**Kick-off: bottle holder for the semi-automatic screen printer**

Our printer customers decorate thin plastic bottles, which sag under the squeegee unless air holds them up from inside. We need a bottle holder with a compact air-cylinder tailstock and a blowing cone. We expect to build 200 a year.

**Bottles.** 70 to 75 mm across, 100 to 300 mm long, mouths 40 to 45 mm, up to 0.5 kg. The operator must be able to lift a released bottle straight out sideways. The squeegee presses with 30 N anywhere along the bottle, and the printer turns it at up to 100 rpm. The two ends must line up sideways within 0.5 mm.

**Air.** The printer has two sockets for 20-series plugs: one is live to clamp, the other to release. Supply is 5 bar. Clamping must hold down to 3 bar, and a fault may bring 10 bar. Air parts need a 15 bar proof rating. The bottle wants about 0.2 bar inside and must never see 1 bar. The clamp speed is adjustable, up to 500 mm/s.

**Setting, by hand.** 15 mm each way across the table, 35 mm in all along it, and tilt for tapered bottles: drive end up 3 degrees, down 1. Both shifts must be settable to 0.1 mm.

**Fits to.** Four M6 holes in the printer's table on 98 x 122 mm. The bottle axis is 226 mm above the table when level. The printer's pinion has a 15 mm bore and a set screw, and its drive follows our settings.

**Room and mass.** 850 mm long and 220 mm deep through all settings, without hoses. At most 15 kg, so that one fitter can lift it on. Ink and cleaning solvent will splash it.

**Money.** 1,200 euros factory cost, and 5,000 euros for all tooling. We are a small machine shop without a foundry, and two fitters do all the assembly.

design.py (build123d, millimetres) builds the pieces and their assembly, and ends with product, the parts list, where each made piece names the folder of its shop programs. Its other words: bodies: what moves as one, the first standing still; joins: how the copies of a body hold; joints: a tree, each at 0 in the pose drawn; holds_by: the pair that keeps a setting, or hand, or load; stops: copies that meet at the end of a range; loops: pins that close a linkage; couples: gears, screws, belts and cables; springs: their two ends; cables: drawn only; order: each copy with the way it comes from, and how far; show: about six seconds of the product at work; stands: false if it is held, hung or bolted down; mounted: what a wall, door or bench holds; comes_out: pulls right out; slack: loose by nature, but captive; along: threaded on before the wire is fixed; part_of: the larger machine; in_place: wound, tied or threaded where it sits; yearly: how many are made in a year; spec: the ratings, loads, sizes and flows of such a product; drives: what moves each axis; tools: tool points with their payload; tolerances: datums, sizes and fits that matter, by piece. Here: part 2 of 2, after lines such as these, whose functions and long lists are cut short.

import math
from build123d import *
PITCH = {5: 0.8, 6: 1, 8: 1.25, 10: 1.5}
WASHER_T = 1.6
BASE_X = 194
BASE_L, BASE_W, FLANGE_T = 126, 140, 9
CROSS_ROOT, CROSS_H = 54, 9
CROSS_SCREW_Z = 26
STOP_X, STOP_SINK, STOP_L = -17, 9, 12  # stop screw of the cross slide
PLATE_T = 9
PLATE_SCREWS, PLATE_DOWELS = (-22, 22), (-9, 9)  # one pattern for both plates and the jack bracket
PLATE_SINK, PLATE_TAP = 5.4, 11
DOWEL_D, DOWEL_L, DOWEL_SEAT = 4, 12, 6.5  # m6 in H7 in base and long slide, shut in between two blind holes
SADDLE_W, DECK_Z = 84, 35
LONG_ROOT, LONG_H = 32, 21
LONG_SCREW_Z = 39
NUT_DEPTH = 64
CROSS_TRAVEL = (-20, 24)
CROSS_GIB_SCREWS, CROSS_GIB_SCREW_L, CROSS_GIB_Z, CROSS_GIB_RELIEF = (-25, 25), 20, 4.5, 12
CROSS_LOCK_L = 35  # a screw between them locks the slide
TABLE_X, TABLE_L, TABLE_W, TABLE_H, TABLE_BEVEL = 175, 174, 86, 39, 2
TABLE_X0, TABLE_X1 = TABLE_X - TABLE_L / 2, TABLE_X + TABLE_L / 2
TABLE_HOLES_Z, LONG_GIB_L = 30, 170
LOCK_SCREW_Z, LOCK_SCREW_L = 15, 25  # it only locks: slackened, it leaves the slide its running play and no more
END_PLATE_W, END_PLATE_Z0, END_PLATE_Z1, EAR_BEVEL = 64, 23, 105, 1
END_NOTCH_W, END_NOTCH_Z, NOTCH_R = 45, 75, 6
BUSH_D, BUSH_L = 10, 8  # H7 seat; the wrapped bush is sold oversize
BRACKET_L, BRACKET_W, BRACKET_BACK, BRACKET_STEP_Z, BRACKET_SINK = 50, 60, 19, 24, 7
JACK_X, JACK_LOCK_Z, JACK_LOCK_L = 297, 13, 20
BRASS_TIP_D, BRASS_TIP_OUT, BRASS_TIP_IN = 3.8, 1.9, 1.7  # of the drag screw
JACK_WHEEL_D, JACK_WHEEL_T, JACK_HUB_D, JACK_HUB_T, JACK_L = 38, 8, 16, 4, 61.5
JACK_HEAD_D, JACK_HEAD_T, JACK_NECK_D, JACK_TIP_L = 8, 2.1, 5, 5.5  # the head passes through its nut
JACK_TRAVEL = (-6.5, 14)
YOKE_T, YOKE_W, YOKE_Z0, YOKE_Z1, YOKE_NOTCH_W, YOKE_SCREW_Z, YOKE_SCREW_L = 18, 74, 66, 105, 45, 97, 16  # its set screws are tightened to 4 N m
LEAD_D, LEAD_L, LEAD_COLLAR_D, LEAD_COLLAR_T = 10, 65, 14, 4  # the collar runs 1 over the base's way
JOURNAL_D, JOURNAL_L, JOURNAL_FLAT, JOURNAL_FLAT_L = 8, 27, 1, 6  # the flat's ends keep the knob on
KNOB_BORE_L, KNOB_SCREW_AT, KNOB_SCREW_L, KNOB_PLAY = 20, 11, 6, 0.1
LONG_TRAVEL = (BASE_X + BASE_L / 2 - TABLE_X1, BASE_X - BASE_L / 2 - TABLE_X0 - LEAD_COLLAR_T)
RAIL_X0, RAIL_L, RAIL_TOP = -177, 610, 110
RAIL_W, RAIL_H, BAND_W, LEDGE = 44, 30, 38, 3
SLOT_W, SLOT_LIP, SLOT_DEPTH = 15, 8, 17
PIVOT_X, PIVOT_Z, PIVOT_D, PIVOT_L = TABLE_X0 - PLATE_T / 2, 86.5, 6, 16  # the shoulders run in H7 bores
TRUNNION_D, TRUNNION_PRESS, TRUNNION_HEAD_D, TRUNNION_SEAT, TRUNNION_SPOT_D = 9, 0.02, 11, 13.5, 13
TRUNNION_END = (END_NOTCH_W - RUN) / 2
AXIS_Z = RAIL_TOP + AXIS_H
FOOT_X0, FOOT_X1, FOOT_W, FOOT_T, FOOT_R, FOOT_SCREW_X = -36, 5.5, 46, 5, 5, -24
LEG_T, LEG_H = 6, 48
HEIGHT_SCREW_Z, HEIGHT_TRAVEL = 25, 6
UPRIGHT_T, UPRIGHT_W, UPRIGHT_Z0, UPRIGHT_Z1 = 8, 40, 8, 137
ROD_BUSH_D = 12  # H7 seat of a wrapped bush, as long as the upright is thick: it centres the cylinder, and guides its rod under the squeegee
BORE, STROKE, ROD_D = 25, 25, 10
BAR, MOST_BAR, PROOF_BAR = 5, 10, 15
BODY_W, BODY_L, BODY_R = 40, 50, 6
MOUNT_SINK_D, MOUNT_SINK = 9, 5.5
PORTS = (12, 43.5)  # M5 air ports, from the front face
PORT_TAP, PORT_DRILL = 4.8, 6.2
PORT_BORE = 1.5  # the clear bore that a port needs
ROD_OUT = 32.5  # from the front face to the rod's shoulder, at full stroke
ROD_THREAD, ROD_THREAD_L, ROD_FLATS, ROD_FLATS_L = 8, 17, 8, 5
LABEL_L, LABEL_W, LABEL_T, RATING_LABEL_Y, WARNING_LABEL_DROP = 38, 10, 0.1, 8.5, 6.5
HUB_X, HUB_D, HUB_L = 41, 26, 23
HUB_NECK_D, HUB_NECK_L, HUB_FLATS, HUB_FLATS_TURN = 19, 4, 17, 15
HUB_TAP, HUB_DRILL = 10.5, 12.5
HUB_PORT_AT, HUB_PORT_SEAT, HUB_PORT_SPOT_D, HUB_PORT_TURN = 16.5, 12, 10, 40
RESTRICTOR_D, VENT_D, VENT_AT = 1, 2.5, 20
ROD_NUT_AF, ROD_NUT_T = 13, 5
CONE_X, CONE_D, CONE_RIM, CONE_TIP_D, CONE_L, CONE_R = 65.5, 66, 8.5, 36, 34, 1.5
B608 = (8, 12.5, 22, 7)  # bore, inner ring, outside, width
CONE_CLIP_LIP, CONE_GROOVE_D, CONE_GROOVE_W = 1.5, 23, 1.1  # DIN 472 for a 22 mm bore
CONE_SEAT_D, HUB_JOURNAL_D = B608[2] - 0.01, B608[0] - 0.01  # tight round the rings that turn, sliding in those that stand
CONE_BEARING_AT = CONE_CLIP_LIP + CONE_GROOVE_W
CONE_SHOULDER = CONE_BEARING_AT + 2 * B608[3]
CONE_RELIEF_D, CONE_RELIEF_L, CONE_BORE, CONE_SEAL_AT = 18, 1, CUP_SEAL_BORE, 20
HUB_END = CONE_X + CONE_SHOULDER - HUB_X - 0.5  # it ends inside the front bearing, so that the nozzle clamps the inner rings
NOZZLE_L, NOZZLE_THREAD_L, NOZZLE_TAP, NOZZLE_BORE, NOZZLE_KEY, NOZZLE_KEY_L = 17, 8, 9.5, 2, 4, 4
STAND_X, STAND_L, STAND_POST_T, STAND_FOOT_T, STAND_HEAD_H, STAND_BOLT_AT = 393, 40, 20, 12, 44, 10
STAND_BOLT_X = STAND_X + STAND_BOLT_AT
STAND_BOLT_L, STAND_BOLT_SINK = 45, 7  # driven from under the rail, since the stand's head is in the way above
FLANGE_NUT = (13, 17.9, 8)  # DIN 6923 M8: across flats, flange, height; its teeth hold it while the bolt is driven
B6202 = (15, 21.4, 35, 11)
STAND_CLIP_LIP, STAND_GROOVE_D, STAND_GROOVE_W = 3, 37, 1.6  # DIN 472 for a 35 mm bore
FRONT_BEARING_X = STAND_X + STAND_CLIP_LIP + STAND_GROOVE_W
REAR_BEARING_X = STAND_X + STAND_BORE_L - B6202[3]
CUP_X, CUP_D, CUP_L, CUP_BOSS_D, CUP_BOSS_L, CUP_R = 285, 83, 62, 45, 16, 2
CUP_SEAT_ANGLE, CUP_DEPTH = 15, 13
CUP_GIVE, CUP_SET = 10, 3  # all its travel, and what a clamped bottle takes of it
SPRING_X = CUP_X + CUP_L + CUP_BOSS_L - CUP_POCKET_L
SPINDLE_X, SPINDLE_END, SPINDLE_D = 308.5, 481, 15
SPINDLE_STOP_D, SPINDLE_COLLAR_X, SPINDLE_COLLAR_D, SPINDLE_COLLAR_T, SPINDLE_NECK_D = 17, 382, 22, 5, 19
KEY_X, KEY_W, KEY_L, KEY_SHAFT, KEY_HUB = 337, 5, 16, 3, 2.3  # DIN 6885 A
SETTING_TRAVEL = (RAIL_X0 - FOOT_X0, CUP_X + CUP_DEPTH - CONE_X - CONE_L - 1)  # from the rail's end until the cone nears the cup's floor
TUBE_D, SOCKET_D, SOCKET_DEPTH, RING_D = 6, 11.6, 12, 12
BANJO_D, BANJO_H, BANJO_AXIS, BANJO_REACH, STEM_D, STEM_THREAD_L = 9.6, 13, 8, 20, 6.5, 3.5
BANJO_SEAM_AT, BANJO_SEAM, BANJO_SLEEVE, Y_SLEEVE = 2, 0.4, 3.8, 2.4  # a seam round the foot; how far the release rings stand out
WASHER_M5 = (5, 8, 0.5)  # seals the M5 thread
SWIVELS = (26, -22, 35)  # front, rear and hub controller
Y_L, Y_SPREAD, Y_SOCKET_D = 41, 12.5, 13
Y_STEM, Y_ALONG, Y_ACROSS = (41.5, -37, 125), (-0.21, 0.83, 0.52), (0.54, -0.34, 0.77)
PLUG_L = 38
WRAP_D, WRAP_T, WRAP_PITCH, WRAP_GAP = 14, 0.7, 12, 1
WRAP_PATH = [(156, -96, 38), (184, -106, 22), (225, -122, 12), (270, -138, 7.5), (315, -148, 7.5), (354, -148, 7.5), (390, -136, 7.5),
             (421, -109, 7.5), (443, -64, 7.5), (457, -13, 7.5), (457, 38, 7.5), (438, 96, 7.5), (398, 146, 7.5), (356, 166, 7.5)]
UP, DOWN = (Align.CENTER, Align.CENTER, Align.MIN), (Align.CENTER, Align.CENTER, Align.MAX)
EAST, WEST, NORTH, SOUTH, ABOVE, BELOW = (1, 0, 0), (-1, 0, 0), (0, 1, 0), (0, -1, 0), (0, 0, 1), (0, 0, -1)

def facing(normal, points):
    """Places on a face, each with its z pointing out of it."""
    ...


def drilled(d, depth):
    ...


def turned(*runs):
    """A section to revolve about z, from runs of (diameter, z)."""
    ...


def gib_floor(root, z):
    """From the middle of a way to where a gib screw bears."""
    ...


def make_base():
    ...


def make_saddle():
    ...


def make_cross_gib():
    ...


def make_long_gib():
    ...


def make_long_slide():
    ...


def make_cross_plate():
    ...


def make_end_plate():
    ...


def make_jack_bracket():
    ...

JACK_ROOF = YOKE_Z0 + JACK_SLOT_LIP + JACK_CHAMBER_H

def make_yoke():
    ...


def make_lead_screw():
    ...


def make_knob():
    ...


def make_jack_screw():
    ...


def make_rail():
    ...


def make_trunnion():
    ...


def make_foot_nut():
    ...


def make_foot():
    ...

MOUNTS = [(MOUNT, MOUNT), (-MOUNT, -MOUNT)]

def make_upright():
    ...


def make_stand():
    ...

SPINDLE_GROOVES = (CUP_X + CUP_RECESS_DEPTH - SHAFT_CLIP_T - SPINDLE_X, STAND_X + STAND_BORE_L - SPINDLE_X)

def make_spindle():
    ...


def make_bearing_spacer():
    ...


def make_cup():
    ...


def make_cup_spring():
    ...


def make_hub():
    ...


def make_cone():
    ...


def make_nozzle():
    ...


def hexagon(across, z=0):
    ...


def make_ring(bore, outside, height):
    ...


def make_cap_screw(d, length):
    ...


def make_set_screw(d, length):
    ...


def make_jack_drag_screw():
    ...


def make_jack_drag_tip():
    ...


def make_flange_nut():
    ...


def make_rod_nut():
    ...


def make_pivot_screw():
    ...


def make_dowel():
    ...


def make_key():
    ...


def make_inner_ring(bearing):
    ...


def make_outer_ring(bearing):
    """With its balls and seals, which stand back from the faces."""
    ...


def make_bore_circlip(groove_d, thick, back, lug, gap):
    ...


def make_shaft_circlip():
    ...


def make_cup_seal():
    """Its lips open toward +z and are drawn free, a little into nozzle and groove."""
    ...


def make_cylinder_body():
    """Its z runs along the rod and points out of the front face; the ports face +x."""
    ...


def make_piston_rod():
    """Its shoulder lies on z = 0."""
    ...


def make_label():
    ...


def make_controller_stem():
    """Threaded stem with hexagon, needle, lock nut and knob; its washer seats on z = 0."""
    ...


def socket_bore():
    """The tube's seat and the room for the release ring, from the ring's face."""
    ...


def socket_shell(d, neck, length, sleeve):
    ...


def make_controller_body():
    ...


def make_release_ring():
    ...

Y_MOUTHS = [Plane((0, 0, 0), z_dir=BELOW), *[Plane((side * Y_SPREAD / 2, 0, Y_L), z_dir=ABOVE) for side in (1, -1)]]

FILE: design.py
def make_y_connector():
    fork, neck = Y_L / 2, Y_SOCKET_D - 2.5
    with BuildPart() as connector:
        for mouth in Y_MOUTHS:
            revolve(mouth * socket_shell(Y_SOCKET_D, neck, fork + 1, Y_SLEEVE), Axis(mouth.origin, mouth.z_dir))
        with Locations(*[(mouth.origin.X, 0, fork - 1) for mouth in Y_MOUTHS[1:]]):
            Sphere(neck / 2)
        with Locations((0, 0, fork - 3)):
            Box(Y_SPREAD, neck - 2, fork - 1, align=UP)
        with Locations(*Y_MOUTHS):
            socket_bore()
            drilled(4, fork + 2)
        with Locations((0, 0, fork)):
            Box(Y_SPREAD, 3.6, 3.6, mode=Mode.SUBTRACT)
        with facing(NORTH, [(0, 0, fork + 5)]):
            Cylinder(1.6, Y_SOCKET_D, mode=Mode.SUBTRACT)  # for a fixing screw
    return connector.part


def make_coupling():
    """A 20-series plug with a union nut for the tube, which goes in at z = 0."""
    with BuildPart() as plug:
        revolve(turned([(TUBE_D + 0.1, 0), (10, 0), (11, -0.5), (11, -9), (9, -9), (9, -20), (8, -20), (8, -25), (6, -26), (6, -29), (8, -30), (8, -33), (7, -34), (7, -PLUG_L), (4, -PLUG_L), (4, -8), (TUBE_D + 0.1, -8)]), Axis.Z)
        extrude(hexagon(12, -17), 6)
        Hole(2)
    return plug.part


WRAP = Spline(*WRAP_PATH)


def beside_wrap(along, side):
    """A place in the wrap, off its middle, and the way it runs there."""
    way = WRAP % along
    return WRAP @ along + way.cross(Vector(ABOVE)).normalized() * side, way


def make_spiral_wrap():
    turns = int(WRAP.length / WRAP_PITCH) - 1

    def edge(d, ahead):
        points = []
        for step in range(8 * turns + 1):
            at, way = beside_wrap((step * WRAP_PITCH / 8 + ahead) / WRAP.length, 0)
            points.append(at + (way.cross(Vector(ABOVE)).normalized() * (d / 2)).rotate(Axis((0, 0, 0), way), 45 * step))
        return Edge.make_spline(points, parameters=list(range(len(points))))

    band, inside = WRAP_PITCH - WRAP_GAP, WRAP_D - 2 * WRAP_T
    edges = [edge(inside, 0), edge(WRAP_D, 0), edge(WRAP_D, band), edge(inside, band)]
    with BuildPart() as wrap:
        sides = [Face.make_surface_from_curves(a, b) for a, b in zip(edges, edges[1:] + edges[:1])]
        ends = [Face.make_surface(Wire.make_polygon([e @ end for e in edges])) for end in (0, 1)]
        add(Solid(Shell(sides + ends)))
    return wrap.part


# Places

def put(origin, z, x=None):
    return Plane(origin, x_dir=x, z_dir=z).location


def on_axis(x, turn=0, way=EAST):
    """On the work axis, with the piece's x toward the ports and then turned upward."""
    return put((x, 0, AXIS_Z), way, NORTH) * Rot(0, 0, turn)


def tube_point(body, place, depth, way):
    """A point of a tube in a socket, and its direction: 1 out of the socket, -1 into it."""
    plane = Plane(place)
    return [body, tuple(plane.origin - plane.z_dir * depth), tuple(plane.z_dir * way)]


CROSS_PLATE_AT = put((BASE_X, BASE_W / 2, 0), NORTH, WEST)
END_PLATE_AT = put((TABLE_X0, 0, 0), WEST, SOUTH)
LEAD_SCREWS = [put((BASE_X, BASE_W / 2, CROSS_SCREW_Z), SOUTH, EAST), put((TABLE_X0, 0, LONG_SCREW_Z), EAST, BELOW)]
KNOBS = [place * Pos(0, 0, -PLATE_T - KNOB_PLAY) for place in LEAD_SCREWS]
JACK_DRAG_AT = put((JACK_X, -LEAD_D / 2, DECK_Z + JACK_LOCK_Z), SOUTH)
STAND_BOLT_SEAT = put((STAND_BOLT_X, 0, RAIL_TOP - RAIL_H + STAND_BOLT_SINK), BELOW)
HUB_AT = on_axis(HUB_X, HUB_PORT_TURN)
CONTROLLERS = [*[put((-x, BODY_W / 2, AXIS_Z), NORTH, EAST) * Rot(0, 0, -turn) for x, turn in zip(PORTS, SWIVELS)],
               HUB_AT * put((HUB_PORT_SEAT, 0, HUB_PORT_AT), EAST, SOUTH) * Rot(0, 0, SWIVELS[2])]
SOCKETS = [place * put((BANJO_REACH, 0, BANJO_AXIS), EAST) for place in CONTROLLERS]
Y_AT = put(Y_STEM, Y_ALONG, Vector(Y_ALONG).cross(Vector(Y_ACROSS)).cross(Vector(Y_ALONG)))
Y_SOCKETS = [Y_AT * mouth.location for mouth in Y_MOUTHS]
COUPLINGS = [put((304, 185, 6), (1, -0.2, 0), (0.2, 1, 0)), put((274, 169, 6), (1, 0.12, 0), (-0.12, 1, 0))]

if __name__ == "__main__":
    lead_screw, knob, dowel, label, cup_seal, release_ring = make_lead_screw(), make_knob(), make_dowel(), make_label(), make_cup_seal(), make_release_ring()
    stem, banjo, coupling, pivot_screw, shaft_circlip = make_controller_stem(), make_controller_body(), make_coupling(), make_pivot_screw(), make_shaft_circlip()
    bush = make_ring(JOURNAL_D, BUSH_D, BUSH_L)
    plate_screw, bracket_screw, cylinder_screw = make_cap_screw(5, 12), make_cap_screw(5, 20), make_cap_screw(5, 55)
    knob_screw, cross_gib_screw, yoke_screw = make_set_screw(5, KNOB_SCREW_L), make_set_screw(5, CROSS_GIB_SCREW_L), make_set_screw(8, YOKE_SCREW_L)
    cone_inner, cone_outer, stand_inner, stand_outer = make_inner_ring(B608), make_outer_ring(B608), make_inner_ring(B6202), make_outer_ring(B6202)
    cone_bearings = [on_axis(CONE_X + CONE_BEARING_AT + k * B608[3]) for k in range(2)]
    stand_bearings = [on_axis(x) for x in (FRONT_BEARING_X, REAR_BEARING_X)]
    holes_z, long_gib_y, cross_gib_x = DECK_Z + TABLE_HOLES_Z, -gib_floor(LONG_ROOT, LOCK_SCREW_Z), BASE_X - gib_floor(CROSS_ROOT, CROSS_GIB_Z)
    assembly = Compound(children=[
        Pos(BASE_X, 0, 0) * make_base(),  # Base-1
        put((BASE_X + STOP_X, 0, STOP_SINK), BELOW) * make_cap_screw(6, STOP_L),  # Stop screw-1
        Pos(BASE_X, 0, FLANGE_T) * make_saddle(),  # Saddle-1
        Pos(BASE_X, 0, FLANGE_T) * make_cross_gib(),  # Cross gib-1
        *[put((cross_gib_x - CROSS_GIB_SCREW_L, y, FLANGE_T + CROSS_GIB_Z), WEST) * cross_gib_screw for y in CROSS_GIB_SCREWS],  # Cross gib screw
        put((cross_gib_x - CROSS_LOCK_L, 0, FLANGE_T + CROSS_GIB_Z), WEST) * make_cap_screw(5, CROSS_LOCK_L),  # Cross lock screw-1
        CROSS_PLATE_AT * make_cross_plate(),  # Cross plate-1
        Pos(TABLE_X, 0, DECK_Z) * make_long_slide(),  # Long slide-1
        Pos(TABLE_X, 0, DECK_Z) * make_long_gib(),  # Long gib-1
        put((TABLE_X, long_gib_y - LOCK_SCREW_L, DECK_Z + LOCK_SCREW_Z), SOUTH) * make_cap_screw(5, LOCK_SCREW_L),  # Slide lock screw-1
        END_PLATE_AT * make_end_plate(),  # End plate-1
        *[CROSS_PLATE_AT * Pos(x, FLANGE_T, PLATE_T - PLATE_SINK) * plate_screw for x in PLATE_SCREWS],  # Plate screw
        *[END_PLATE_AT * Pos(x, holes_z, PLATE_T - PLATE_SINK) * plate_screw for x in PLATE_SCREWS],  # Plate screw
        *[CROSS_PLATE_AT * Pos(x, FLANGE_T, -DOWEL_L / 2) * dowel for x in PLATE_DOWELS],  # Dowel
        *[put((x - DOWEL_L / 2, y, holes_z), EAST) * dowel for x in (TABLE_X0, TABLE_X1) for y in PLATE_DOWELS],  # Dowel
        *[place * lead_screw for place in LEAD_SCREWS],  # Lead screw
        *[place * Pos(0, 0, -PLATE_T) * bush for place in LEAD_SCREWS],  # Bush
        *[place * knob for place in KNOBS],  # Knob
        *[place * put((JOURNAL_D / 2 - JOURNAL_FLAT + KNOB_SCREW_L, 0, -KNOB_SCREW_AT), EAST) * knob_screw for place in KNOBS],  # Knob screw
        Pos(TABLE_X1, 0, DECK_Z) * make_jack_bracket(),  # Jack bracket-1
        *[put((TABLE_X1 + BRACKET_BACK - BRACKET_SINK, y, holes_z), EAST) * bracket_screw for y in PLATE_SCREWS],  # Bracket screw
        Pos(JACK_X, 0, JACK_ROOF - JACK_L) * make_jack_screw(),  # Jack screw-1
        JACK_DRAG_AT * make_jack_drag_screw(),  # Jack drag screw-1
        JACK_DRAG_AT * make_jack_drag_tip(),  # Jack drag tip-1
        Pos(RAIL_X0, 0, RAIL_TOP) * make_rail(),  # Rail-1
        put((PIVOT_X, 0, PIVOT_Z), NORTH) * make_trunnion(),  # Trunnion-1
        *[put((PIVOT_X, side[1] * (END_PLATE_W / 2 - PIVOT_L), PIVOT_Z), side) * pivot_screw for side in (SOUTH, NORTH)],  # Pivot screw
        put((JACK_X - YOKE_T / 2, 0, 0), EAST, NORTH) * make_yoke(),  # Yoke-1
        *[put((JACK_X, side[1] * (RAIL_W / 2 + YOKE_SCREW_L), YOKE_SCREW_Z), side) * yoke_screw for side in (SOUTH, NORTH)],  # Yoke screw
        Pos(STAND_X, 0, RAIL_TOP) * make_stand(),  # Stand-1
        Pos(STAND_BOLT_X, 0, RAIL_TOP + STAND_FOOT_T) * make_flange_nut(),  # Stand nut-1
        STAND_BOLT_SEAT * make_ring(8.4, 16, WASHER_T),  # Stand washer-1
        STAND_BOLT_SEAT * Pos(0, 0, WASHER_T) * make_cap_screw(8, STAND_BOLT_L),  # Stand bolt-1
        *[place * stand_outer for place in stand_bearings],  # Spindle bearing outer ring
        *[place * stand_inner for place in stand_bearings],  # Spindle bearing inner ring
        on_axis(FRONT_BEARING_X + B6202[3]) * make_bearing_spacer(),  # Bearing spacer-1
        on_axis(FRONT_BEARING_X, way=WEST) * make_bore_circlip(STAND_GROOVE_D, 1.5, 3.4, 5.4, 6.8),  # Stand circlip-1
        on_axis(SPINDLE_X, -90) * make_spindle(),  # Spindle-1
        *[on_axis(SPINDLE_X + z) * shaft_circlip for z in SPINDLE_GROOVES],  # Spindle circlip
        put((KEY_X, 0, AXIS_Z - SPINDLE_D / 2 + KEY_SHAFT), BELOW, EAST) * make_key(),  # Key-1
        on_axis(SPRING_X) * make_cup_spring(),  # Cup spring-1
        on_axis(CUP_X, -90) * make_cup(),  # Cup-1
        Pos(0, 0, RAIL_TOP) * make_foot(),  # Foot-1
        Pos(FOOT_SCREW_X, 0, RAIL_TOP - SLOT_LIP) * make_foot_nut(),  # Foot nut-1
        Pos(FOOT_SCREW_X, 0, RAIL_TOP + FOOT_T) * make_ring(6.4, 16, WASHER_T),  # Foot washer-1
        Pos(FOOT_SCREW_X, 0, RAIL_TOP + FOOT_T + WASHER_T) * make_cap_screw(6, 20),  # Foot screw-1
        put((0, 0, RAIL_TOP), EAST, NORTH) * make_upright(),  # Upright-1
        put((-LEG_T, 0, RAIL_TOP + HEIGHT_SCREW_Z), WEST) * make_ring(6.4, 12, WASHER_T),  # Height washer-1
        put((-LEG_T - WASHER_T, 0, RAIL_TOP + HEIGHT_SCREW_Z), WEST) * make_cap_screw(6, 16),  # Height screw-1
        on_axis(0) * make_cylinder_body(),  # Cylinder body-1
        *[put((MOUNT_SINK - BODY_L, y, AXIS_Z + z), WEST) * cylinder_screw for y, z in MOUNTS],  # Cylinder screw
        put((-BODY_L / 2, RATING_LABEL_Y, AXIS_Z + BODY_W / 2), ABOVE, EAST) * label,  # Rating label-1
        put((-BODY_L / 2, -BODY_W / 2, AXIS_Z - WARNING_LABEL_DROP), SOUTH, EAST) * label,  # Warning label-1
        on_axis(0) * make_ring(ROD_D, ROD_BUSH_D, UPRIGHT_T),  # Rod bush-1
        on_axis(ROD_OUT, HUB_PORT_TURN + HUB_FLATS_TURN + 90) * make_piston_rod(),  # Piston rod-1
        on_axis(HUB_X - ROD_NUT_T, HUB_PORT_TURN) * make_rod_nut(),  # Rod nut-1
        HUB_AT * make_hub(),  # Hub-1
        on_axis(CONE_X) * make_cone(),  # Cone-1
        *[place * cone_outer for place in cone_bearings],  # Cone bearing outer ring
        *[place * cone_inner for place in cone_bearings],  # Cone bearing inner ring
        on_axis(CONE_X + CONE_BEARING_AT, way=WEST) * make_bore_circlip(CONE_GROOVE_D, 1, 2.5, 4.2, 5.1),  # Cone circlip-1
        on_axis(CONE_X + CONE_SEAL_AT) * cup_seal,  # Cone seal-1
        on_axis(CONE_X + CONE_SHOULDER) * make_nozzle(),  # Nozzle-1
        *[place * make_ring(*WASHER_M5) for place in CONTROLLERS],  # Sealing washer
        *[place * stem for place in CONTROLLERS[:2]],  # Controller stem
        *[place * banjo for place in CONTROLLERS[:2]],  # Controller body
        *[place * release_ring for place in SOCKETS[:2]],  # Controller ring
        CONTROLLERS[2] * stem,  # Hub controller stem-1
        CONTROLLERS[2] * banjo,  # Hub controller body-1
        SOCKETS[2] * release_ring,  # Hub controller ring-1
        Y_AT * make_y_connector(),  # Y connector-1
        *[place * release_ring for place in Y_SOCKETS],  # Y connector ring
        *[place * coupling for place in COUPLINGS],  # Coupling
        make_spiral_wrap(),  # Spiral wrap-1
    ])


def made(name, material, finish, **more):
    return {name: {"folder": name.lower().replace(" ", "_"), "material": material, "finish": finish, **more}}


def bought(name, what, material=None, finish=None, grams=None, **more):
    given = {"bought": what, "material": material, "finish": finish, "grams": grams, **more}
    return {name: {key: value for key, value in given.items() if value is not None}}


def thread(male, d, start, end):
    return {"male": male, "d": d, "pitch": PITCH[d], "from": start, "to": end}


def controller(name, what):
    return {**bought(f"{name} stem", what, "brass", "nickel", 6, threads=[thread(True, 5, [0, 0, 0], [0, 0, -STEM_THREAD_L])]),
            **bought(f"{name} body", what, "PBT", "black plastic", 2.2), **bought(f"{name} ring", what, "POM", "#2f6fd8 plastic", 0.3)}


def copies(name, *numbers):
    return [f"{name}-{n}" for n in numbers or (1,)]


def each(*names):
    return [f"{name}-1" for name in names]


def step(what, way, travel):
    return {"put": [what] if isinstance(what, str) else what, "from": way, "travel": travel}


def free(body, *points):
    """Points of a tube in the open, each heading from the one before to the one after."""
    return [[body, tuple(b), tuple((Vector(c) - Vector(a)).normalized())] for a, b, c in zip(points, points[1:], points[2:])]


def inlet(socket):
    return tuple((socket * Pos(0, 0, -SOCKET_DEPTH - 1)).position)


def wrapped(side):
    return [["frame", *map(tuple, beside_wrap(k / 16, side))] for k in range(17)]


def out_of(body, socket, depth=SOCKET_DEPTH):
    return [tube_point(body, socket, depth, 1), tube_point(body, socket, 0, 1)]


def into(body, socket, depth=SOCKET_DEPTH):
    return [tube_point(body, socket, 0, -1), tube_point(body, socket, depth, -1)]


STEEL, BLACK, ALUMINIUM, TURNING_STEEL = "steel C45", "blackened steel", "aluminium 6061-T6", "free-cutting steel 11SMnPb30"
TOUGH_STEEL = "alloy steel 42CrMo4"  # as sold, about 30 HRC: for the thin sole of the foot
CYLINDER = "compact air cylinder 25 x 25, Taiyo 10S-1, double acting, with rubber bumpers, outside thread M8 x 1.25, ports M5, 10 bar"
METER_OUT = "elbow speed controller M5 for 6 mm tube, meter-out (throttles from thread to tube), 10 bar"
METER_IN = "elbow speed controller M5 for 6 mm tube, meter-in (throttles from tube to thread), 10 bar"
Y_UNION = "push-in Y connector for 6 mm tube, 10 bar"
DRAG_SCREW = "set screw with brass tip M8 x 20, socket 4"
U_CUP = "pneumatic U-cup seal 10 x 14 x 3, NBR"
TUBE = {"d": TUBE_D, "finish": "#0a9cc4 plastic"}
PUSH, MOST_PUSH = (round(bar / 10 * math.pi * BORE**2 / 4) for bar in (BAR, MOST_BAR))
SQUEEGEE = 30  # newtons on the bottle
TURN = 360 / PITCH[LEAD_D]  # degrees of a knob for one millimetre
JACK_ARM = JACK_X - PIVOT_X
LOOP = [(21, 20, 244), (28, -6, 254), (41, -27, 257), (60, -47, 244), (91, -93, 201), (119, -105, 140), (140, -97, 64), (156, -93, 38)]
HUB_CONTROLLER = each("Hub controller stem", "Hub controller body", "Hub controller ring")
UP_TO_HUB = tuple(Plane(CONTROLLERS[2]).z_dir)

product = {
    "name": "Compact air cylinder with blowing cone on a bottle holder",
    "yearly": 200,
    "part_of": "bottle screen printer",
    "stands": False,
    "mounted": ["Base-1"],
    "pieces": {
        **made("Base", STEEL, BLACK),
        **made("Saddle", "cast iron", BLACK, threads=[thread(False, LEAD_D, [-BASE_L / 2, 0, LONG_SCREW_Z - FLANGE_T], [NUT_DEPTH - BASE_L / 2, 0, LONG_SCREW_Z - FLANGE_T]),
                                                      thread(False, LEAD_D, [0, SADDLE_W / 2, CROSS_SCREW_Z - FLANGE_T], [0, SADDLE_W / 2 - NUT_DEPTH, CROSS_SCREW_Z - FLANGE_T])]),
        **made("Cross gib", "brass C360", "brass"),
        **made("Long gib", "brass C360", "brass"),
        **made("Long slide", STEEL, BLACK),
        **made("Cross plate", STEEL, BLACK),
        **made("End plate", STEEL, BLACK),
        **made("Lead screw", TURNING_STEEL, BLACK, threads=[thread(True, LEAD_D, [0, 0, LEAD_COLLAR_T], [0, 0, LEAD_L])]),
        **made("Knob", TURNING_STEEL, BLACK),
        **made("Jack bracket", STEEL, BLACK, threads=[thread(False, LEAD_D, [JACK_X - TABLE_X1, 0, 0], [JACK_X - TABLE_X1, 0, BRACKET_STEP_Z])]),
        **made("Jack screw", TURNING_STEEL, "zinc steel", threads=[thread(True, LEAD_D, [0, 0, JACK_WHEEL_T + JACK_HUB_T], [0, 0, JACK_L - JACK_TIP_L])]),
        **made("Yoke", STEEL, BLACK),
        **made("Rail", "aluminium 6063-T6", "#7b7e82 anodised aluminium"),
        **made("Trunnion", STEEL, BLACK),
        **made("Stand", STEEL, BLACK),
        **made("Bearing spacer", TURNING_STEEL, "bright steel"),
        **made("Spindle", STEEL, "bright steel"),
        **made("Cup", "acetal (POM)", "#f2efe4 plastic"),
        **made("Cup spring", "spring steel", "bright steel"),
        **made("Foot", TOUGH_STEEL, BLACK),
        **made("Foot nut", STEEL, BLACK),
        **made("Upright", STEEL, BLACK),
        **made("Hub", TURNING_STEEL, BLACK, threads=[thread(False, ROD_THREAD, [0, 0, 0], [0, 0, HUB_TAP]), thread(False, 5, [0, 0, HUB_END], [0, 0, HUB_END - NOZZLE_TAP])]),
        **made("Cone", ALUMINIUM, "aluminium"),
        **made("Nozzle", "stainless steel 303", "stainless steel", threads=[thread(True, 5, [0, 0, 0], [0, 0, -NOZZLE_THREAD_L])]),
        **bought("Stop screw", "ISO4762 M6x12", finish=BLACK),
        **bought("Cross gib screw", "self-locking set screw M5 x 20, ISO 4026 with nylon patch", "steel", BLACK, 2.3, threads=[thread(True, 5, [0, 0, 0], [0, 0, -CROSS_GIB_SCREW_L])]),
        **bought("Cross lock screw", "ISO4762 M5x35", finish=BLACK),
        **bought("Slide lock screw", "ISO4762 M5x25", finish=BLACK),
        **bought("Plate screw", "ISO4762 M5x12", finish=BLACK),
        **bought("Bracket screw", "ISO4762 M5x20", finish=BLACK),
        **bought("Dowel", "ISO2338 4x12"),
        **bought("Bush", "wrapped composite bush 8 x 10 x 8", "steel with bronze and PTFE lining", "tin-plated steel", 1.7),
        **bought("Knob screw", "self-locking set screw M5 x 6, ISO 4026 with nylon patch", "steel", BLACK, 0.6, threads=[thread(True, 5, [0, 0, 0], [0, 0, -KNOB_SCREW_L])]),
        **bought("Jack drag screw", DRAG_SCREW, "steel, 45H", BLACK, 5.1, threads=[thread(True, 8, [0, 0, BRASS_TIP_OUT], [0, 0, JACK_LOCK_L])]),
        **bought("Jack drag tip", DRAG_SCREW, "brass", "brass", 0.35),
        **bought("Pivot screw", "shoulder screw 6 x 16, M5, ISO 7379, 12.9", "alloy steel 12.9", BLACK, 7.3, threads=[thread(True, 5, [0, 0, -2.4], [0, 0, -9.5])]),
        **bought("Yoke screw", "ISO4026 M8x16", finish=BLACK),
        **bought("Stand washer", "ISO7089 M8", finish=BLACK),
        **bought("Stand bolt", "ISO4762 M8x45", finish=BLACK),
        **bought("Stand nut", "serrated flange nut M8, class 8, black, DIN 6923", "steel, class 8", BLACK, 7.9, threads=[thread(False, 8, [0, 0, 0], [0, 0, FLANGE_NUT[2]])]),
        **bought("Spindle bearing outer ring", "BEARING 6202"),
        **bought("Spindle bearing inner ring", "BEARING 6202"),
        **bought("Stand circlip", "bore circlip DIN 472 35 x 1.5, groove 37 x 1.6", "spring steel", "blackened spring steel", 3.3, flexible=True),
        **bought("Spindle circlip", "shaft circlip DIN 471 15 x 1, groove 14.3 x 1.1", "spring steel", "blackened spring steel", 0.7, flexible=True),
        **bought("Key", "parallel key DIN6885 A 5 x 5 x 16, steel C45", STEEL, "bright steel", 2.9),
        **bought("Foot washer", "plain washer 6.4 x 16 x 1.6", "steel", BLACK, 2.1),
        **bought("Foot screw", "ISO4762 M6x20", finish=BLACK),
        **bought("Height washer", "ISO7089 M6"),
        **bought("Height screw", "ISO4762 M6x16"),
        **bought("Cylinder screw", "ISO4762 M5x55"),
        **bought("Cylinder body", CYLINDER, "aluminium", "aluminium", 132, threads=[thread(False, 5, [BODY_W / 2, 0, -z], [BODY_W / 2 - PORT_TAP, 0, -z]) for z in PORTS]),
        **bought("Piston rod", CYLINDER, "steel", "chrome", 46, threads=[thread(True, ROD_THREAD, [0, 0, 0], [0, 0, ROD_THREAD_L])]),
        **bought("Rating label", CYLINDER, "PET", "#9aa0a4 plastic", 0.05),
        **bought("Warning label", CYLINDER, "PET", "#f0c400 plastic", 0.05),
        **bought("Cone seal", U_CUP, "rubber NBR", "black rubber", 0.25),
        **bought("Rod bush", "wrapped composite bush 10 x 12 x 8", "steel with bronze and PTFE lining", "tin-plated steel", 2.1),
        **bought("Rod nut", "cylinder rod nut M8, 13 x 5, yellow zinc-plated", "steel", "#c2a05a zinc steel", 3.7, threads=[thread(False, ROD_THREAD, [0, 0, 0], [0, 0, ROD_NUT_T])]),
        **bought("Cone bearing outer ring", "BEARING 608"),
        **bought("Cone bearing inner ring", "BEARING 608"),
        **bought("Cone circlip", "bore circlip DIN 472 22 x 1, groove 23 x 1.1", "spring steel", "blackened spring steel", 1, flexible=True),
        **bought("Sealing washer", "sealing washer M5, 5 x 8 x 0.5, polyamide", "PA6", "black plastic", 0.02),
        **controller("Controller", METER_OUT),
        **controller("Hub controller", METER_IN),
        **bought("Y connector", Y_UNION, "PBT", "black plastic", 7),
        **bought("Y connector ring", Y_UNION, "POM", "#d0302c plastic", 0.3),
        **bought("Coupling", "quick coupling plug, 20 series, union nut for 6 x 4 tube", "brass", "nickel", 14),
        **bought("Spiral wrap", "spiral wrap 12 mm, natural polyethylene", "LDPE", "#b9d3e6 plastic", 16, flexible=True),
    },
    "bodies": {
        "frame": each("Base", "Stop screw", "Cross plate", "Bush", "Spiral wrap") + copies("Plate screw", 1, 2) + copies("Dowel", 1, 2) + copies("Coupling", 1, 2),
        "cross knob": each("Lead screw", "Knob", "Knob screw"),
        "saddle": each("Saddle", "Cross gib", "Cross lock screw") + copies("Cross gib screw", 1, 2),
        "long slide": each("Long slide", "Long gib", "Slide lock screw", "End plate", "Jack bracket", "Jack drag screw", "Jack drag tip") + ["Bush-2"]
                      + copies("Plate screw", 3, 4) + copies("Dowel", 3, 4, 5, 6) + copies("Bracket screw", 1, 2),
        "long knob": ["Lead screw-2", "Knob-2", "Knob screw-2"],
        "jack": each("Jack screw"),
        "rail": each("Rail", "Trunnion", "Yoke", "Stand", "Stand nut", "Stand washer", "Stand bolt", "Stand circlip") + copies("Pivot screw", 1, 2) + copies("Yoke screw", 1, 2)
                + copies("Spindle bearing outer ring", 1, 2),
        "spindle": each("Spindle", "Bearing spacer", "Key", "Cup spring") + copies("Spindle bearing inner ring", 1, 2) + copies("Spindle circlip", 1, 2),
        "cup": each("Cup"),
        "foot": each("Foot", "Foot nut", "Foot washer", "Foot screw"),
        "cylinder": each("Upright", "Height washer", "Height screw", "Cylinder body", "Rating label", "Warning label", "Rod bush")
                    + copies("Cylinder screw", 1, 2) + copies("Sealing washer", 1, 2) + copies("Controller stem", 1, 2) + copies("Controller body", 1, 2) + copies("Controller ring", 1, 2),
        "Y connector": each("Y connector") + copies("Y connector ring", 1, 2, 3),
        "rod": each("Piston rod", "Rod nut", "Hub", "Nozzle") + copies("Cone bearing inner ring", 1, 2) + ["Sealing washer-3"] + HUB_CONTROLLER,
        "cone": each("Cone", "Cone circlip", "Cone seal") + copies("Cone bearing outer ring", 1, 2),
    },
    "joins": [
        ["Bush-1", "Cross plate-1", "press"],
        ["Bush-2", "End plate-1", "press"],
        *[[ring, "Spindle-1", "press"] for ring in copies("Spindle bearing inner ring", 1, 2)],
        *[[ring, "Cone-1", "press"] for ring in copies("Cone bearing outer ring", 1, 2)],
        ["Key-1", "Spindle-1", "press"],
        ["Trunnion-1", "Rail-1", "press"],
        ["Rod bush-1", "Upright-1", "press"],
        ["Nozzle-1", "Hub-1", "glue"],  # tightened to 1 N m, with medium threadlocker: it also shuts the way along the thread past the cone seal
    ],

    "joints": [
        {"name": "cross knob", "type": "hinge", "on": "frame", "moves": "cross knob", "at": [BASE_X, BASE_W / 2, CROSS_SCREW_Z], "axis": SOUTH, "range": [TURN * s for s in CROSS_TRAVEL]},
        {"name": "cross", "type": "slide", "on": "frame", "moves": "saddle", "at": [BASE_X, 0, FLANGE_T], "axis": NORTH, "range": CROSS_TRAVEL},
        {"name": "along", "type": "slide", "on": "saddle", "moves": "long slide", "at": [BASE_X, 0, DECK_Z], "axis": EAST, "range": LONG_TRAVEL},
        {"name": "long knob", "type": "hinge", "on": "long slide", "moves": "long knob", "at": [TABLE_X0, 0, LONG_SCREW_Z], "axis": EAST, "range": [TURN * s for s in LONG_TRAVEL]},
        {"name": "jack", "type": "screw", "on": "long slide", "moves": "jack", "at": [JACK_X, 0, DECK_Z], "axis": ABOVE, "pitch": PITCH[LEAD_D], "range": [TURN * s for s in JACK_TRAVEL]},
        {"name": "tilt", "type": "hinge", "on": "long slide", "moves": "rail", "at": [PIVOT_X, 0, PIVOT_Z], "axis": SOUTH, "range": [round(math.degrees(s / JACK_ARM), 1) for s in JACK_TRAVEL],
         "holds_by": ["Pivot screw-1", "End plate-1"]},
        # The printer turns the spindle by its tail; the cup turns the bottle, and the bottle the cone.
        {"name": "cup spin", "type": "hinge", "on": "rail", "moves": "spindle", "at": [STAND_X + STAND_L / 2, 0, AXIS_Z], "axis": EAST},
        {"name": "cup give", "type": "slide", "on": "spindle", "moves": "cup", "at": [KEY_X, 0, AXIS_Z], "axis": EAST, "range": [0, CUP_GIVE]},
        # Set with the rod out: slid up to the bottle, then on by CUP_SET. The spring clamps it, and keeps the piston's force off it for 7 mm more.
        {"name": "setting", "type": "slide", "on": "rail", "moves": "foot", "at": [FOOT_SCREW_X, 0, RAIL_TOP], "axis": EAST, "range": SETTING_TRAVEL, "comes_out": True, "holds_by": ["Foot-1", "Rail-1"]},
        {"name": "height", "type": "slide", "on": "foot", "moves": "cylinder", "at": [0, 0, RAIL_TOP + HEIGHT_SCREW_Z], "axis": ABOVE, "range": [-HEIGHT_TRAVEL, HEIGHT_TRAVEL], "holds_by": ["Upright-1", "Foot-1"]},
        # The rod is round and could turn; the drag of its seals and the hub's tube keep it from it
        {"name": "stroke", "type": "slide", "on": "cylinder", "moves": "rod", "at": [0, 0, AXIS_Z], "axis": EAST, "range": [-STROKE, 0]},  # both end stops are the cylinder's own
        {"name": "dangle", "type": "ball", "on": "cylinder", "moves": "Y connector", "at": tuple(Y_SOCKETS[1].position), "axis": Y_ALONG, "slack": True},
        {"name": "cone spin", "type": "hinge", "on": "rod", "moves": "cone", "at": [CONE_X + CONE_BEARING_AT + B608[3], 0, AXIS_Z], "axis": EAST},
    ],
    "stops": [
        {"joint": "cup give", "at": 0, "between": ["Cup-1", "Spindle circlip-1"]},
        {"joint": "cup give", "at": CUP_GIVE, "between": ["Cup-1", "Spindle-1"]},
        *[{"joint": "height", "at": end, "between": ["Height screw-1", "Foot-1"]} for end in (-HEIGHT_TRAVEL, HEIGHT_TRAVEL)],
        {"joint": "jack", "at": TURN * JACK_TRAVEL[0], "between": ["Rail-1", "Jack bracket-1"]},
        {"joint": "jack", "at": TURN * JACK_TRAVEL[1], "between": ["Jack screw-1", "Jack bracket-1"]},
        {"joint": "cross", "at": CROSS_TRAVEL[0], "between": ["Saddle-1", "Stop screw-1"]},
        {"joint": "cross", "at": CROSS_TRAVEL[1], "between": ["Saddle-1", "Lead screw-1"]},
        {"joint": "along", "at": LONG_TRAVEL[0], "between": ["Jack bracket-1", "Saddle-1"]},
        {"joint": "along", "at": LONG_TRAVEL[1], "between": ["Lead screw-2", "Saddle-1"]},
    ],
    "couples": [
        {"follows": "cross", "drive": "cross knob", "ratio": 1 / TURN, "between": ["Saddle-1", "Lead screw-1"]},
        {"follows": "along", "drive": "long knob", "ratio": 1 / TURN, "between": ["Saddle-1", "Lead screw-2"]},
    ],
    "loops": [{"between": ["rail", "jack"], "type": "slot", "at": [JACK_X, 0, JACK_ROOF], "axis": SOUTH, "along": EAST}],  # the jack's head in the yoke's T-slot
    "springs": [{"copy": "Cup spring-1", "from": ["cup", [SPRING_X, 0, AXIS_Z]], "to": ["spindle", [SPINDLE_COLLAR_X, 0, AXIS_Z]]}],
    "drives": [{"joint": "stroke", "by": ["Cylinder body-1", "Piston rod-1"], "rated": PUSH, "peak": MOST_PUSH, "speed": 500, "brake": False}],
    "tools": [{"on": "Cone-1", "at": [CONE_X + CONE_L, 0, AXIS_Z], "payload_kg": 0.5}],
    # The supply is air alone: 5 bar (10 at most) from the printer's 5/2 valve and dump valve; there is no electric part.
    # Coupling 1, clamp: to the Y connector, then to the rear port (meter out) and through hub and nozzle into the bottle (meter in).
    # The hub's restrictor and vent hold the bottle to 0.2 bar: that takes 27 N of the spring's 82 N at a 40 mm mouth, and 55 N keep it on the cone.
    # Coupling 2, release: to the front port (meter out).
    "cables": [
        {**TUBE, "through": [*out_of("cylinder", SOCKETS[0]), *free("cylinder", SOCKETS[0].position, *LOOP), *wrapped(-TUBE_D / 2), *into("frame", COUPLINGS[1], 8)]},
        {**TUBE, "through": [*out_of("Y connector", Y_SOCKETS[0]), *free("cylinder", Y_STEM, (61, -78, 101), (102, -96, 68), (156, -99, 38)), *wrapped(TUBE_D / 2), *into("frame", COUPLINGS[0], 8)]},
        {**TUBE, "through": [*out_of("cylinder", SOCKETS[1]), *free("cylinder", (-25, 27, 218), (9, 27, 199), (29, 14, 174), (36, -4, 153)), *into("Y connector", Y_SOCKETS[1])]},
        {**TUBE, "through": [*out_of("rod", SOCKETS[2]), *free("cylinder", (24, 47, 190), (28, 30, 167), (28, 6, 144)), *into("Y connector", Y_SOCKETS[2])]},
    ],
    "order": [
        {"put": ["Base-1"]},
        step(copies("Dowel", 1, 2), NORTH, 10),
        step("Saddle-1", SOUTH, 120),
        step("Cross gib-1", SOUTH, 120),
        step(copies("Cross gib screw", 1, 2), WEST, 35),
        step("Cross lock screw-1", WEST, 35),
        step("Stop screw-1", BELOW, 25),
        step("Lead screw-1", NORTH, 70),
        {"group": "cross plate", "steps": [{"put": ["Cross plate-1"]}, step("Bush-1", NORTH, 12)]},
        step("@cross plate", NORTH, 32),
        step(copies("Plate screw", 1, 2), NORTH, 22),
        step("Knob-1", NORTH, 22),
        step("Knob screw-1", EAST, 12),
        step("Long slide-1", EAST, 180),
        step("Long gib-1", EAST, 180),
        step("Slide lock screw-1", SOUTH, 22),
        step(copies("Dowel", 3, 4), WEST, 10),
        step(copies("Dowel", 5, 6), EAST, 10),
        step("Lead screw-2", WEST, 70),
        {"group": "end plate", "steps": [{"put": ["End plate-1"]}, step("Bush-2", WEST, 12)]},
        step("@end plate", WEST, 32),
        step(copies("Plate screw", 3, 4), WEST, 22),
        step("Knob-2", WEST, 22),
        step("Knob screw-2", BELOW, 12),
        {"group": "jack", "steps": [{"put": ["Jack bracket-1"]}, step("Jack screw-1", BELOW, 45), step(each("Jack drag screw", "Jack drag tip"), SOUTH, 30)]},
        step("@jack", EAST, 15),
        step(copies("Bracket screw", 1, 2), EAST, 25),
        step("Yoke-1", EAST, 25),
        {"group": "rail", "steps": [{"put": ["Rail-1"]}, step("Trunnion-1", SOUTH, 50), step("Stand-1", ABOVE, 10), step("Stand nut-1", WEST, 25), step("Stand washer-1", BELOW, 12), step("Stand bolt-1", BELOW, 55)]},
        step("@rail", ABOVE, 45),
        step("Pivot screw-1", SOUTH, 35),
        step("Pivot screw-2", NORTH, 35),
        step("Yoke screw-1", SOUTH, 20),
        step("Yoke screw-2", NORTH, 20),
        {"group": "spindle", "steps": [{"put": ["Spindle-1"]}, step(["Spindle bearing outer ring-1", "Spindle bearing inner ring-1"], EAST, 90), step("Bearing spacer-1", EAST, 80),
                                       step(["Spindle bearing outer ring-2", "Spindle bearing inner ring-2"], EAST, 70), step("Spindle circlip-2", EAST, 55)]},
        step("@spindle", WEST, 92),
        step("Stand circlip-1", WEST, 95),
        step("Cup spring-1", WEST, 80),
        step("Key-1", BELOW, 8),
        step("Cup-1", WEST, 62),
        step("Spindle circlip-1", WEST, 30),
        step("Foot nut-1", WEST, 170),
        step("Foot-1", ABOVE, 10),
        step("Foot washer-1", ABOVE, 10),
        step("Foot screw-1", ABOVE, 25),
        {"group": "upright", "steps": [{"put": ["Upright-1"]}, step("Rod bush-1", WEST, 12)]},
        step("@upright", EAST, 10),
        step("Height washer-1", WEST, 10),
        step("Height screw-1", WEST, 20),
        step(each("Cylinder body", "Piston rod", "Rating label", "Warning label"), WEST, 55),
        # The body floats on its screws; they are tightened once the rod runs freely in the bush through the whole stroke.
        step(copies("Cylinder screw", 1, 2), WEST, 65),
        step("Rod nut-1", EAST, 16),
        step("Hub-1", EAST, 12),
        *[step(what, NORTH, 10) for n in (1, 2) for what in (f"Sealing washer-{n}", [f"Controller {part}-{n}" for part in ("stem", "body", "ring")])],
        step("Sealing washer-3", UP_TO_HUB, 10),
        step(HUB_CONTROLLER, UP_TO_HUB, 10),
        {"group": "cone", "steps": [{"put": ["Cone-1"]}, step("Cone seal-1", WEST, 28), step(["Cone bearing outer ring-2", "Cone bearing inner ring-2"], WEST, 20),
                                    step(["Cone bearing outer ring-1", "Cone bearing inner ring-1"], WEST, 12), step("Cone circlip-1", WEST, 6)]},
        step("@cone", EAST, 20),
        step("Nozzle-1", EAST, 30),
        step(["Y connector-1", *copies("Y connector ring", 1, 2, 3)], SOUTH, 50),
        step(copies("Coupling", 1, 2), ABOVE, 20),  # they are screwed onto the tubes' ends
        {"put": ["Spiral wrap-1"], "in_place": "wound"},
    ],
    "show": [
        {"move": {"stroke": -STROKE}, "seconds": 0.5},
        {"move": {"setting": 40, "height": 3}, "seconds": 0.7},
        {"move": {"height": 0, "cross knob": 8 * TURN, "long knob": 12 * TURN}, "seconds": 1},
        {"move": {"jack": 7 * TURN}, "seconds": 0.7},
        {"move": {"stroke": 0, "cup give": CUP_SET}, "seconds": 0.5},
        {"move": {"cup spin": 360, "cone spin": 360}, "seconds": 1.3, "steady": True},
        {"move": {"stroke": -STROKE, "cup give": 0}, "seconds": 0.5},
        {"move": {"stroke": 0, "setting": 0, "jack": 0, "cross knob": 0, "long knob": 0}, "seconds": 1.1},
    ],
    "tolerances": {
        # The trunnion goes into the fork, and the ears spring shut on it.
        "End plate": {"features": [{"at": [side * END_NOTCH_W / 2, PIVOT_Z + PIVOT_D, PLATE_T / 2], "place": 0.012} for side in (-1, 1)]},
        "Trunnion": {"features": [*[{"at": [(PIVOT_D + TRUNNION_D) / 4, 0, side * TRUNNION_END], "place": 0.012} for side in (-1, 1)],
                                  {"at": [(TRUNNION_D + TRUNNION_PRESS) / 2, 0, 0], "size": "js7"}]},  # only this press fit keeps the rail against the trunnion's head
        # The band lies evenly about the seat's size: M7 for the outer rings, which turn.
        "Cone": {"features": [{"at": [CONE_SEAT_D / 2, 0, CONE_BEARING_AT + B608[3]], "size": "JS7"}]},
    },
    "spec": {
        "grams": 13500,
        "mates": [["Cylinder body-1", "M5"]],
        "loads": [{"on": "Cone-1", "newtons": MOST_PUSH, "way": WEST, "at": [CONE_X + CONE_L, 0, AXIS_Z]},
                  {"on": "Cup-1", "newtons": MOST_PUSH, "way": EAST, "at": [CUP_X + CUP_DEPTH, 0, AXIS_Z]},
                  {"on": "Cone-1", "newtons": SQUEEGEE, "way": BELOW, "at": [CONE_X + CONE_L, 0, AXIS_Z]},
                  {"in": "Cylinder body-1", "bar": PROOF_BAR}],
        "flows": [*[{"of": "air", "bar": BAR, "in": inlet(socket), "out": [-x, BODY_W / 2 - PORT_TAP, AXIS_Z], "bore": PORT_BORE} for socket, x in zip(SOCKETS, PORTS)],
                  {"of": "air", "bar": BAR, "in": inlet(SOCKETS[2]), "out": [CONE_X + CONE_SHOULDER + NOZZLE_L - 1, 0, AXIS_Z], "bore": RESTRICTOR_D},
                  {"of": "air", "bar": BAR, "in": inlet(SOCKETS[2]), "out": tuple((HUB_AT * Pos(0, 1 - HUB_D / 2, VENT_AT)).position), "bore": RESTRICTOR_D}],
    },
}
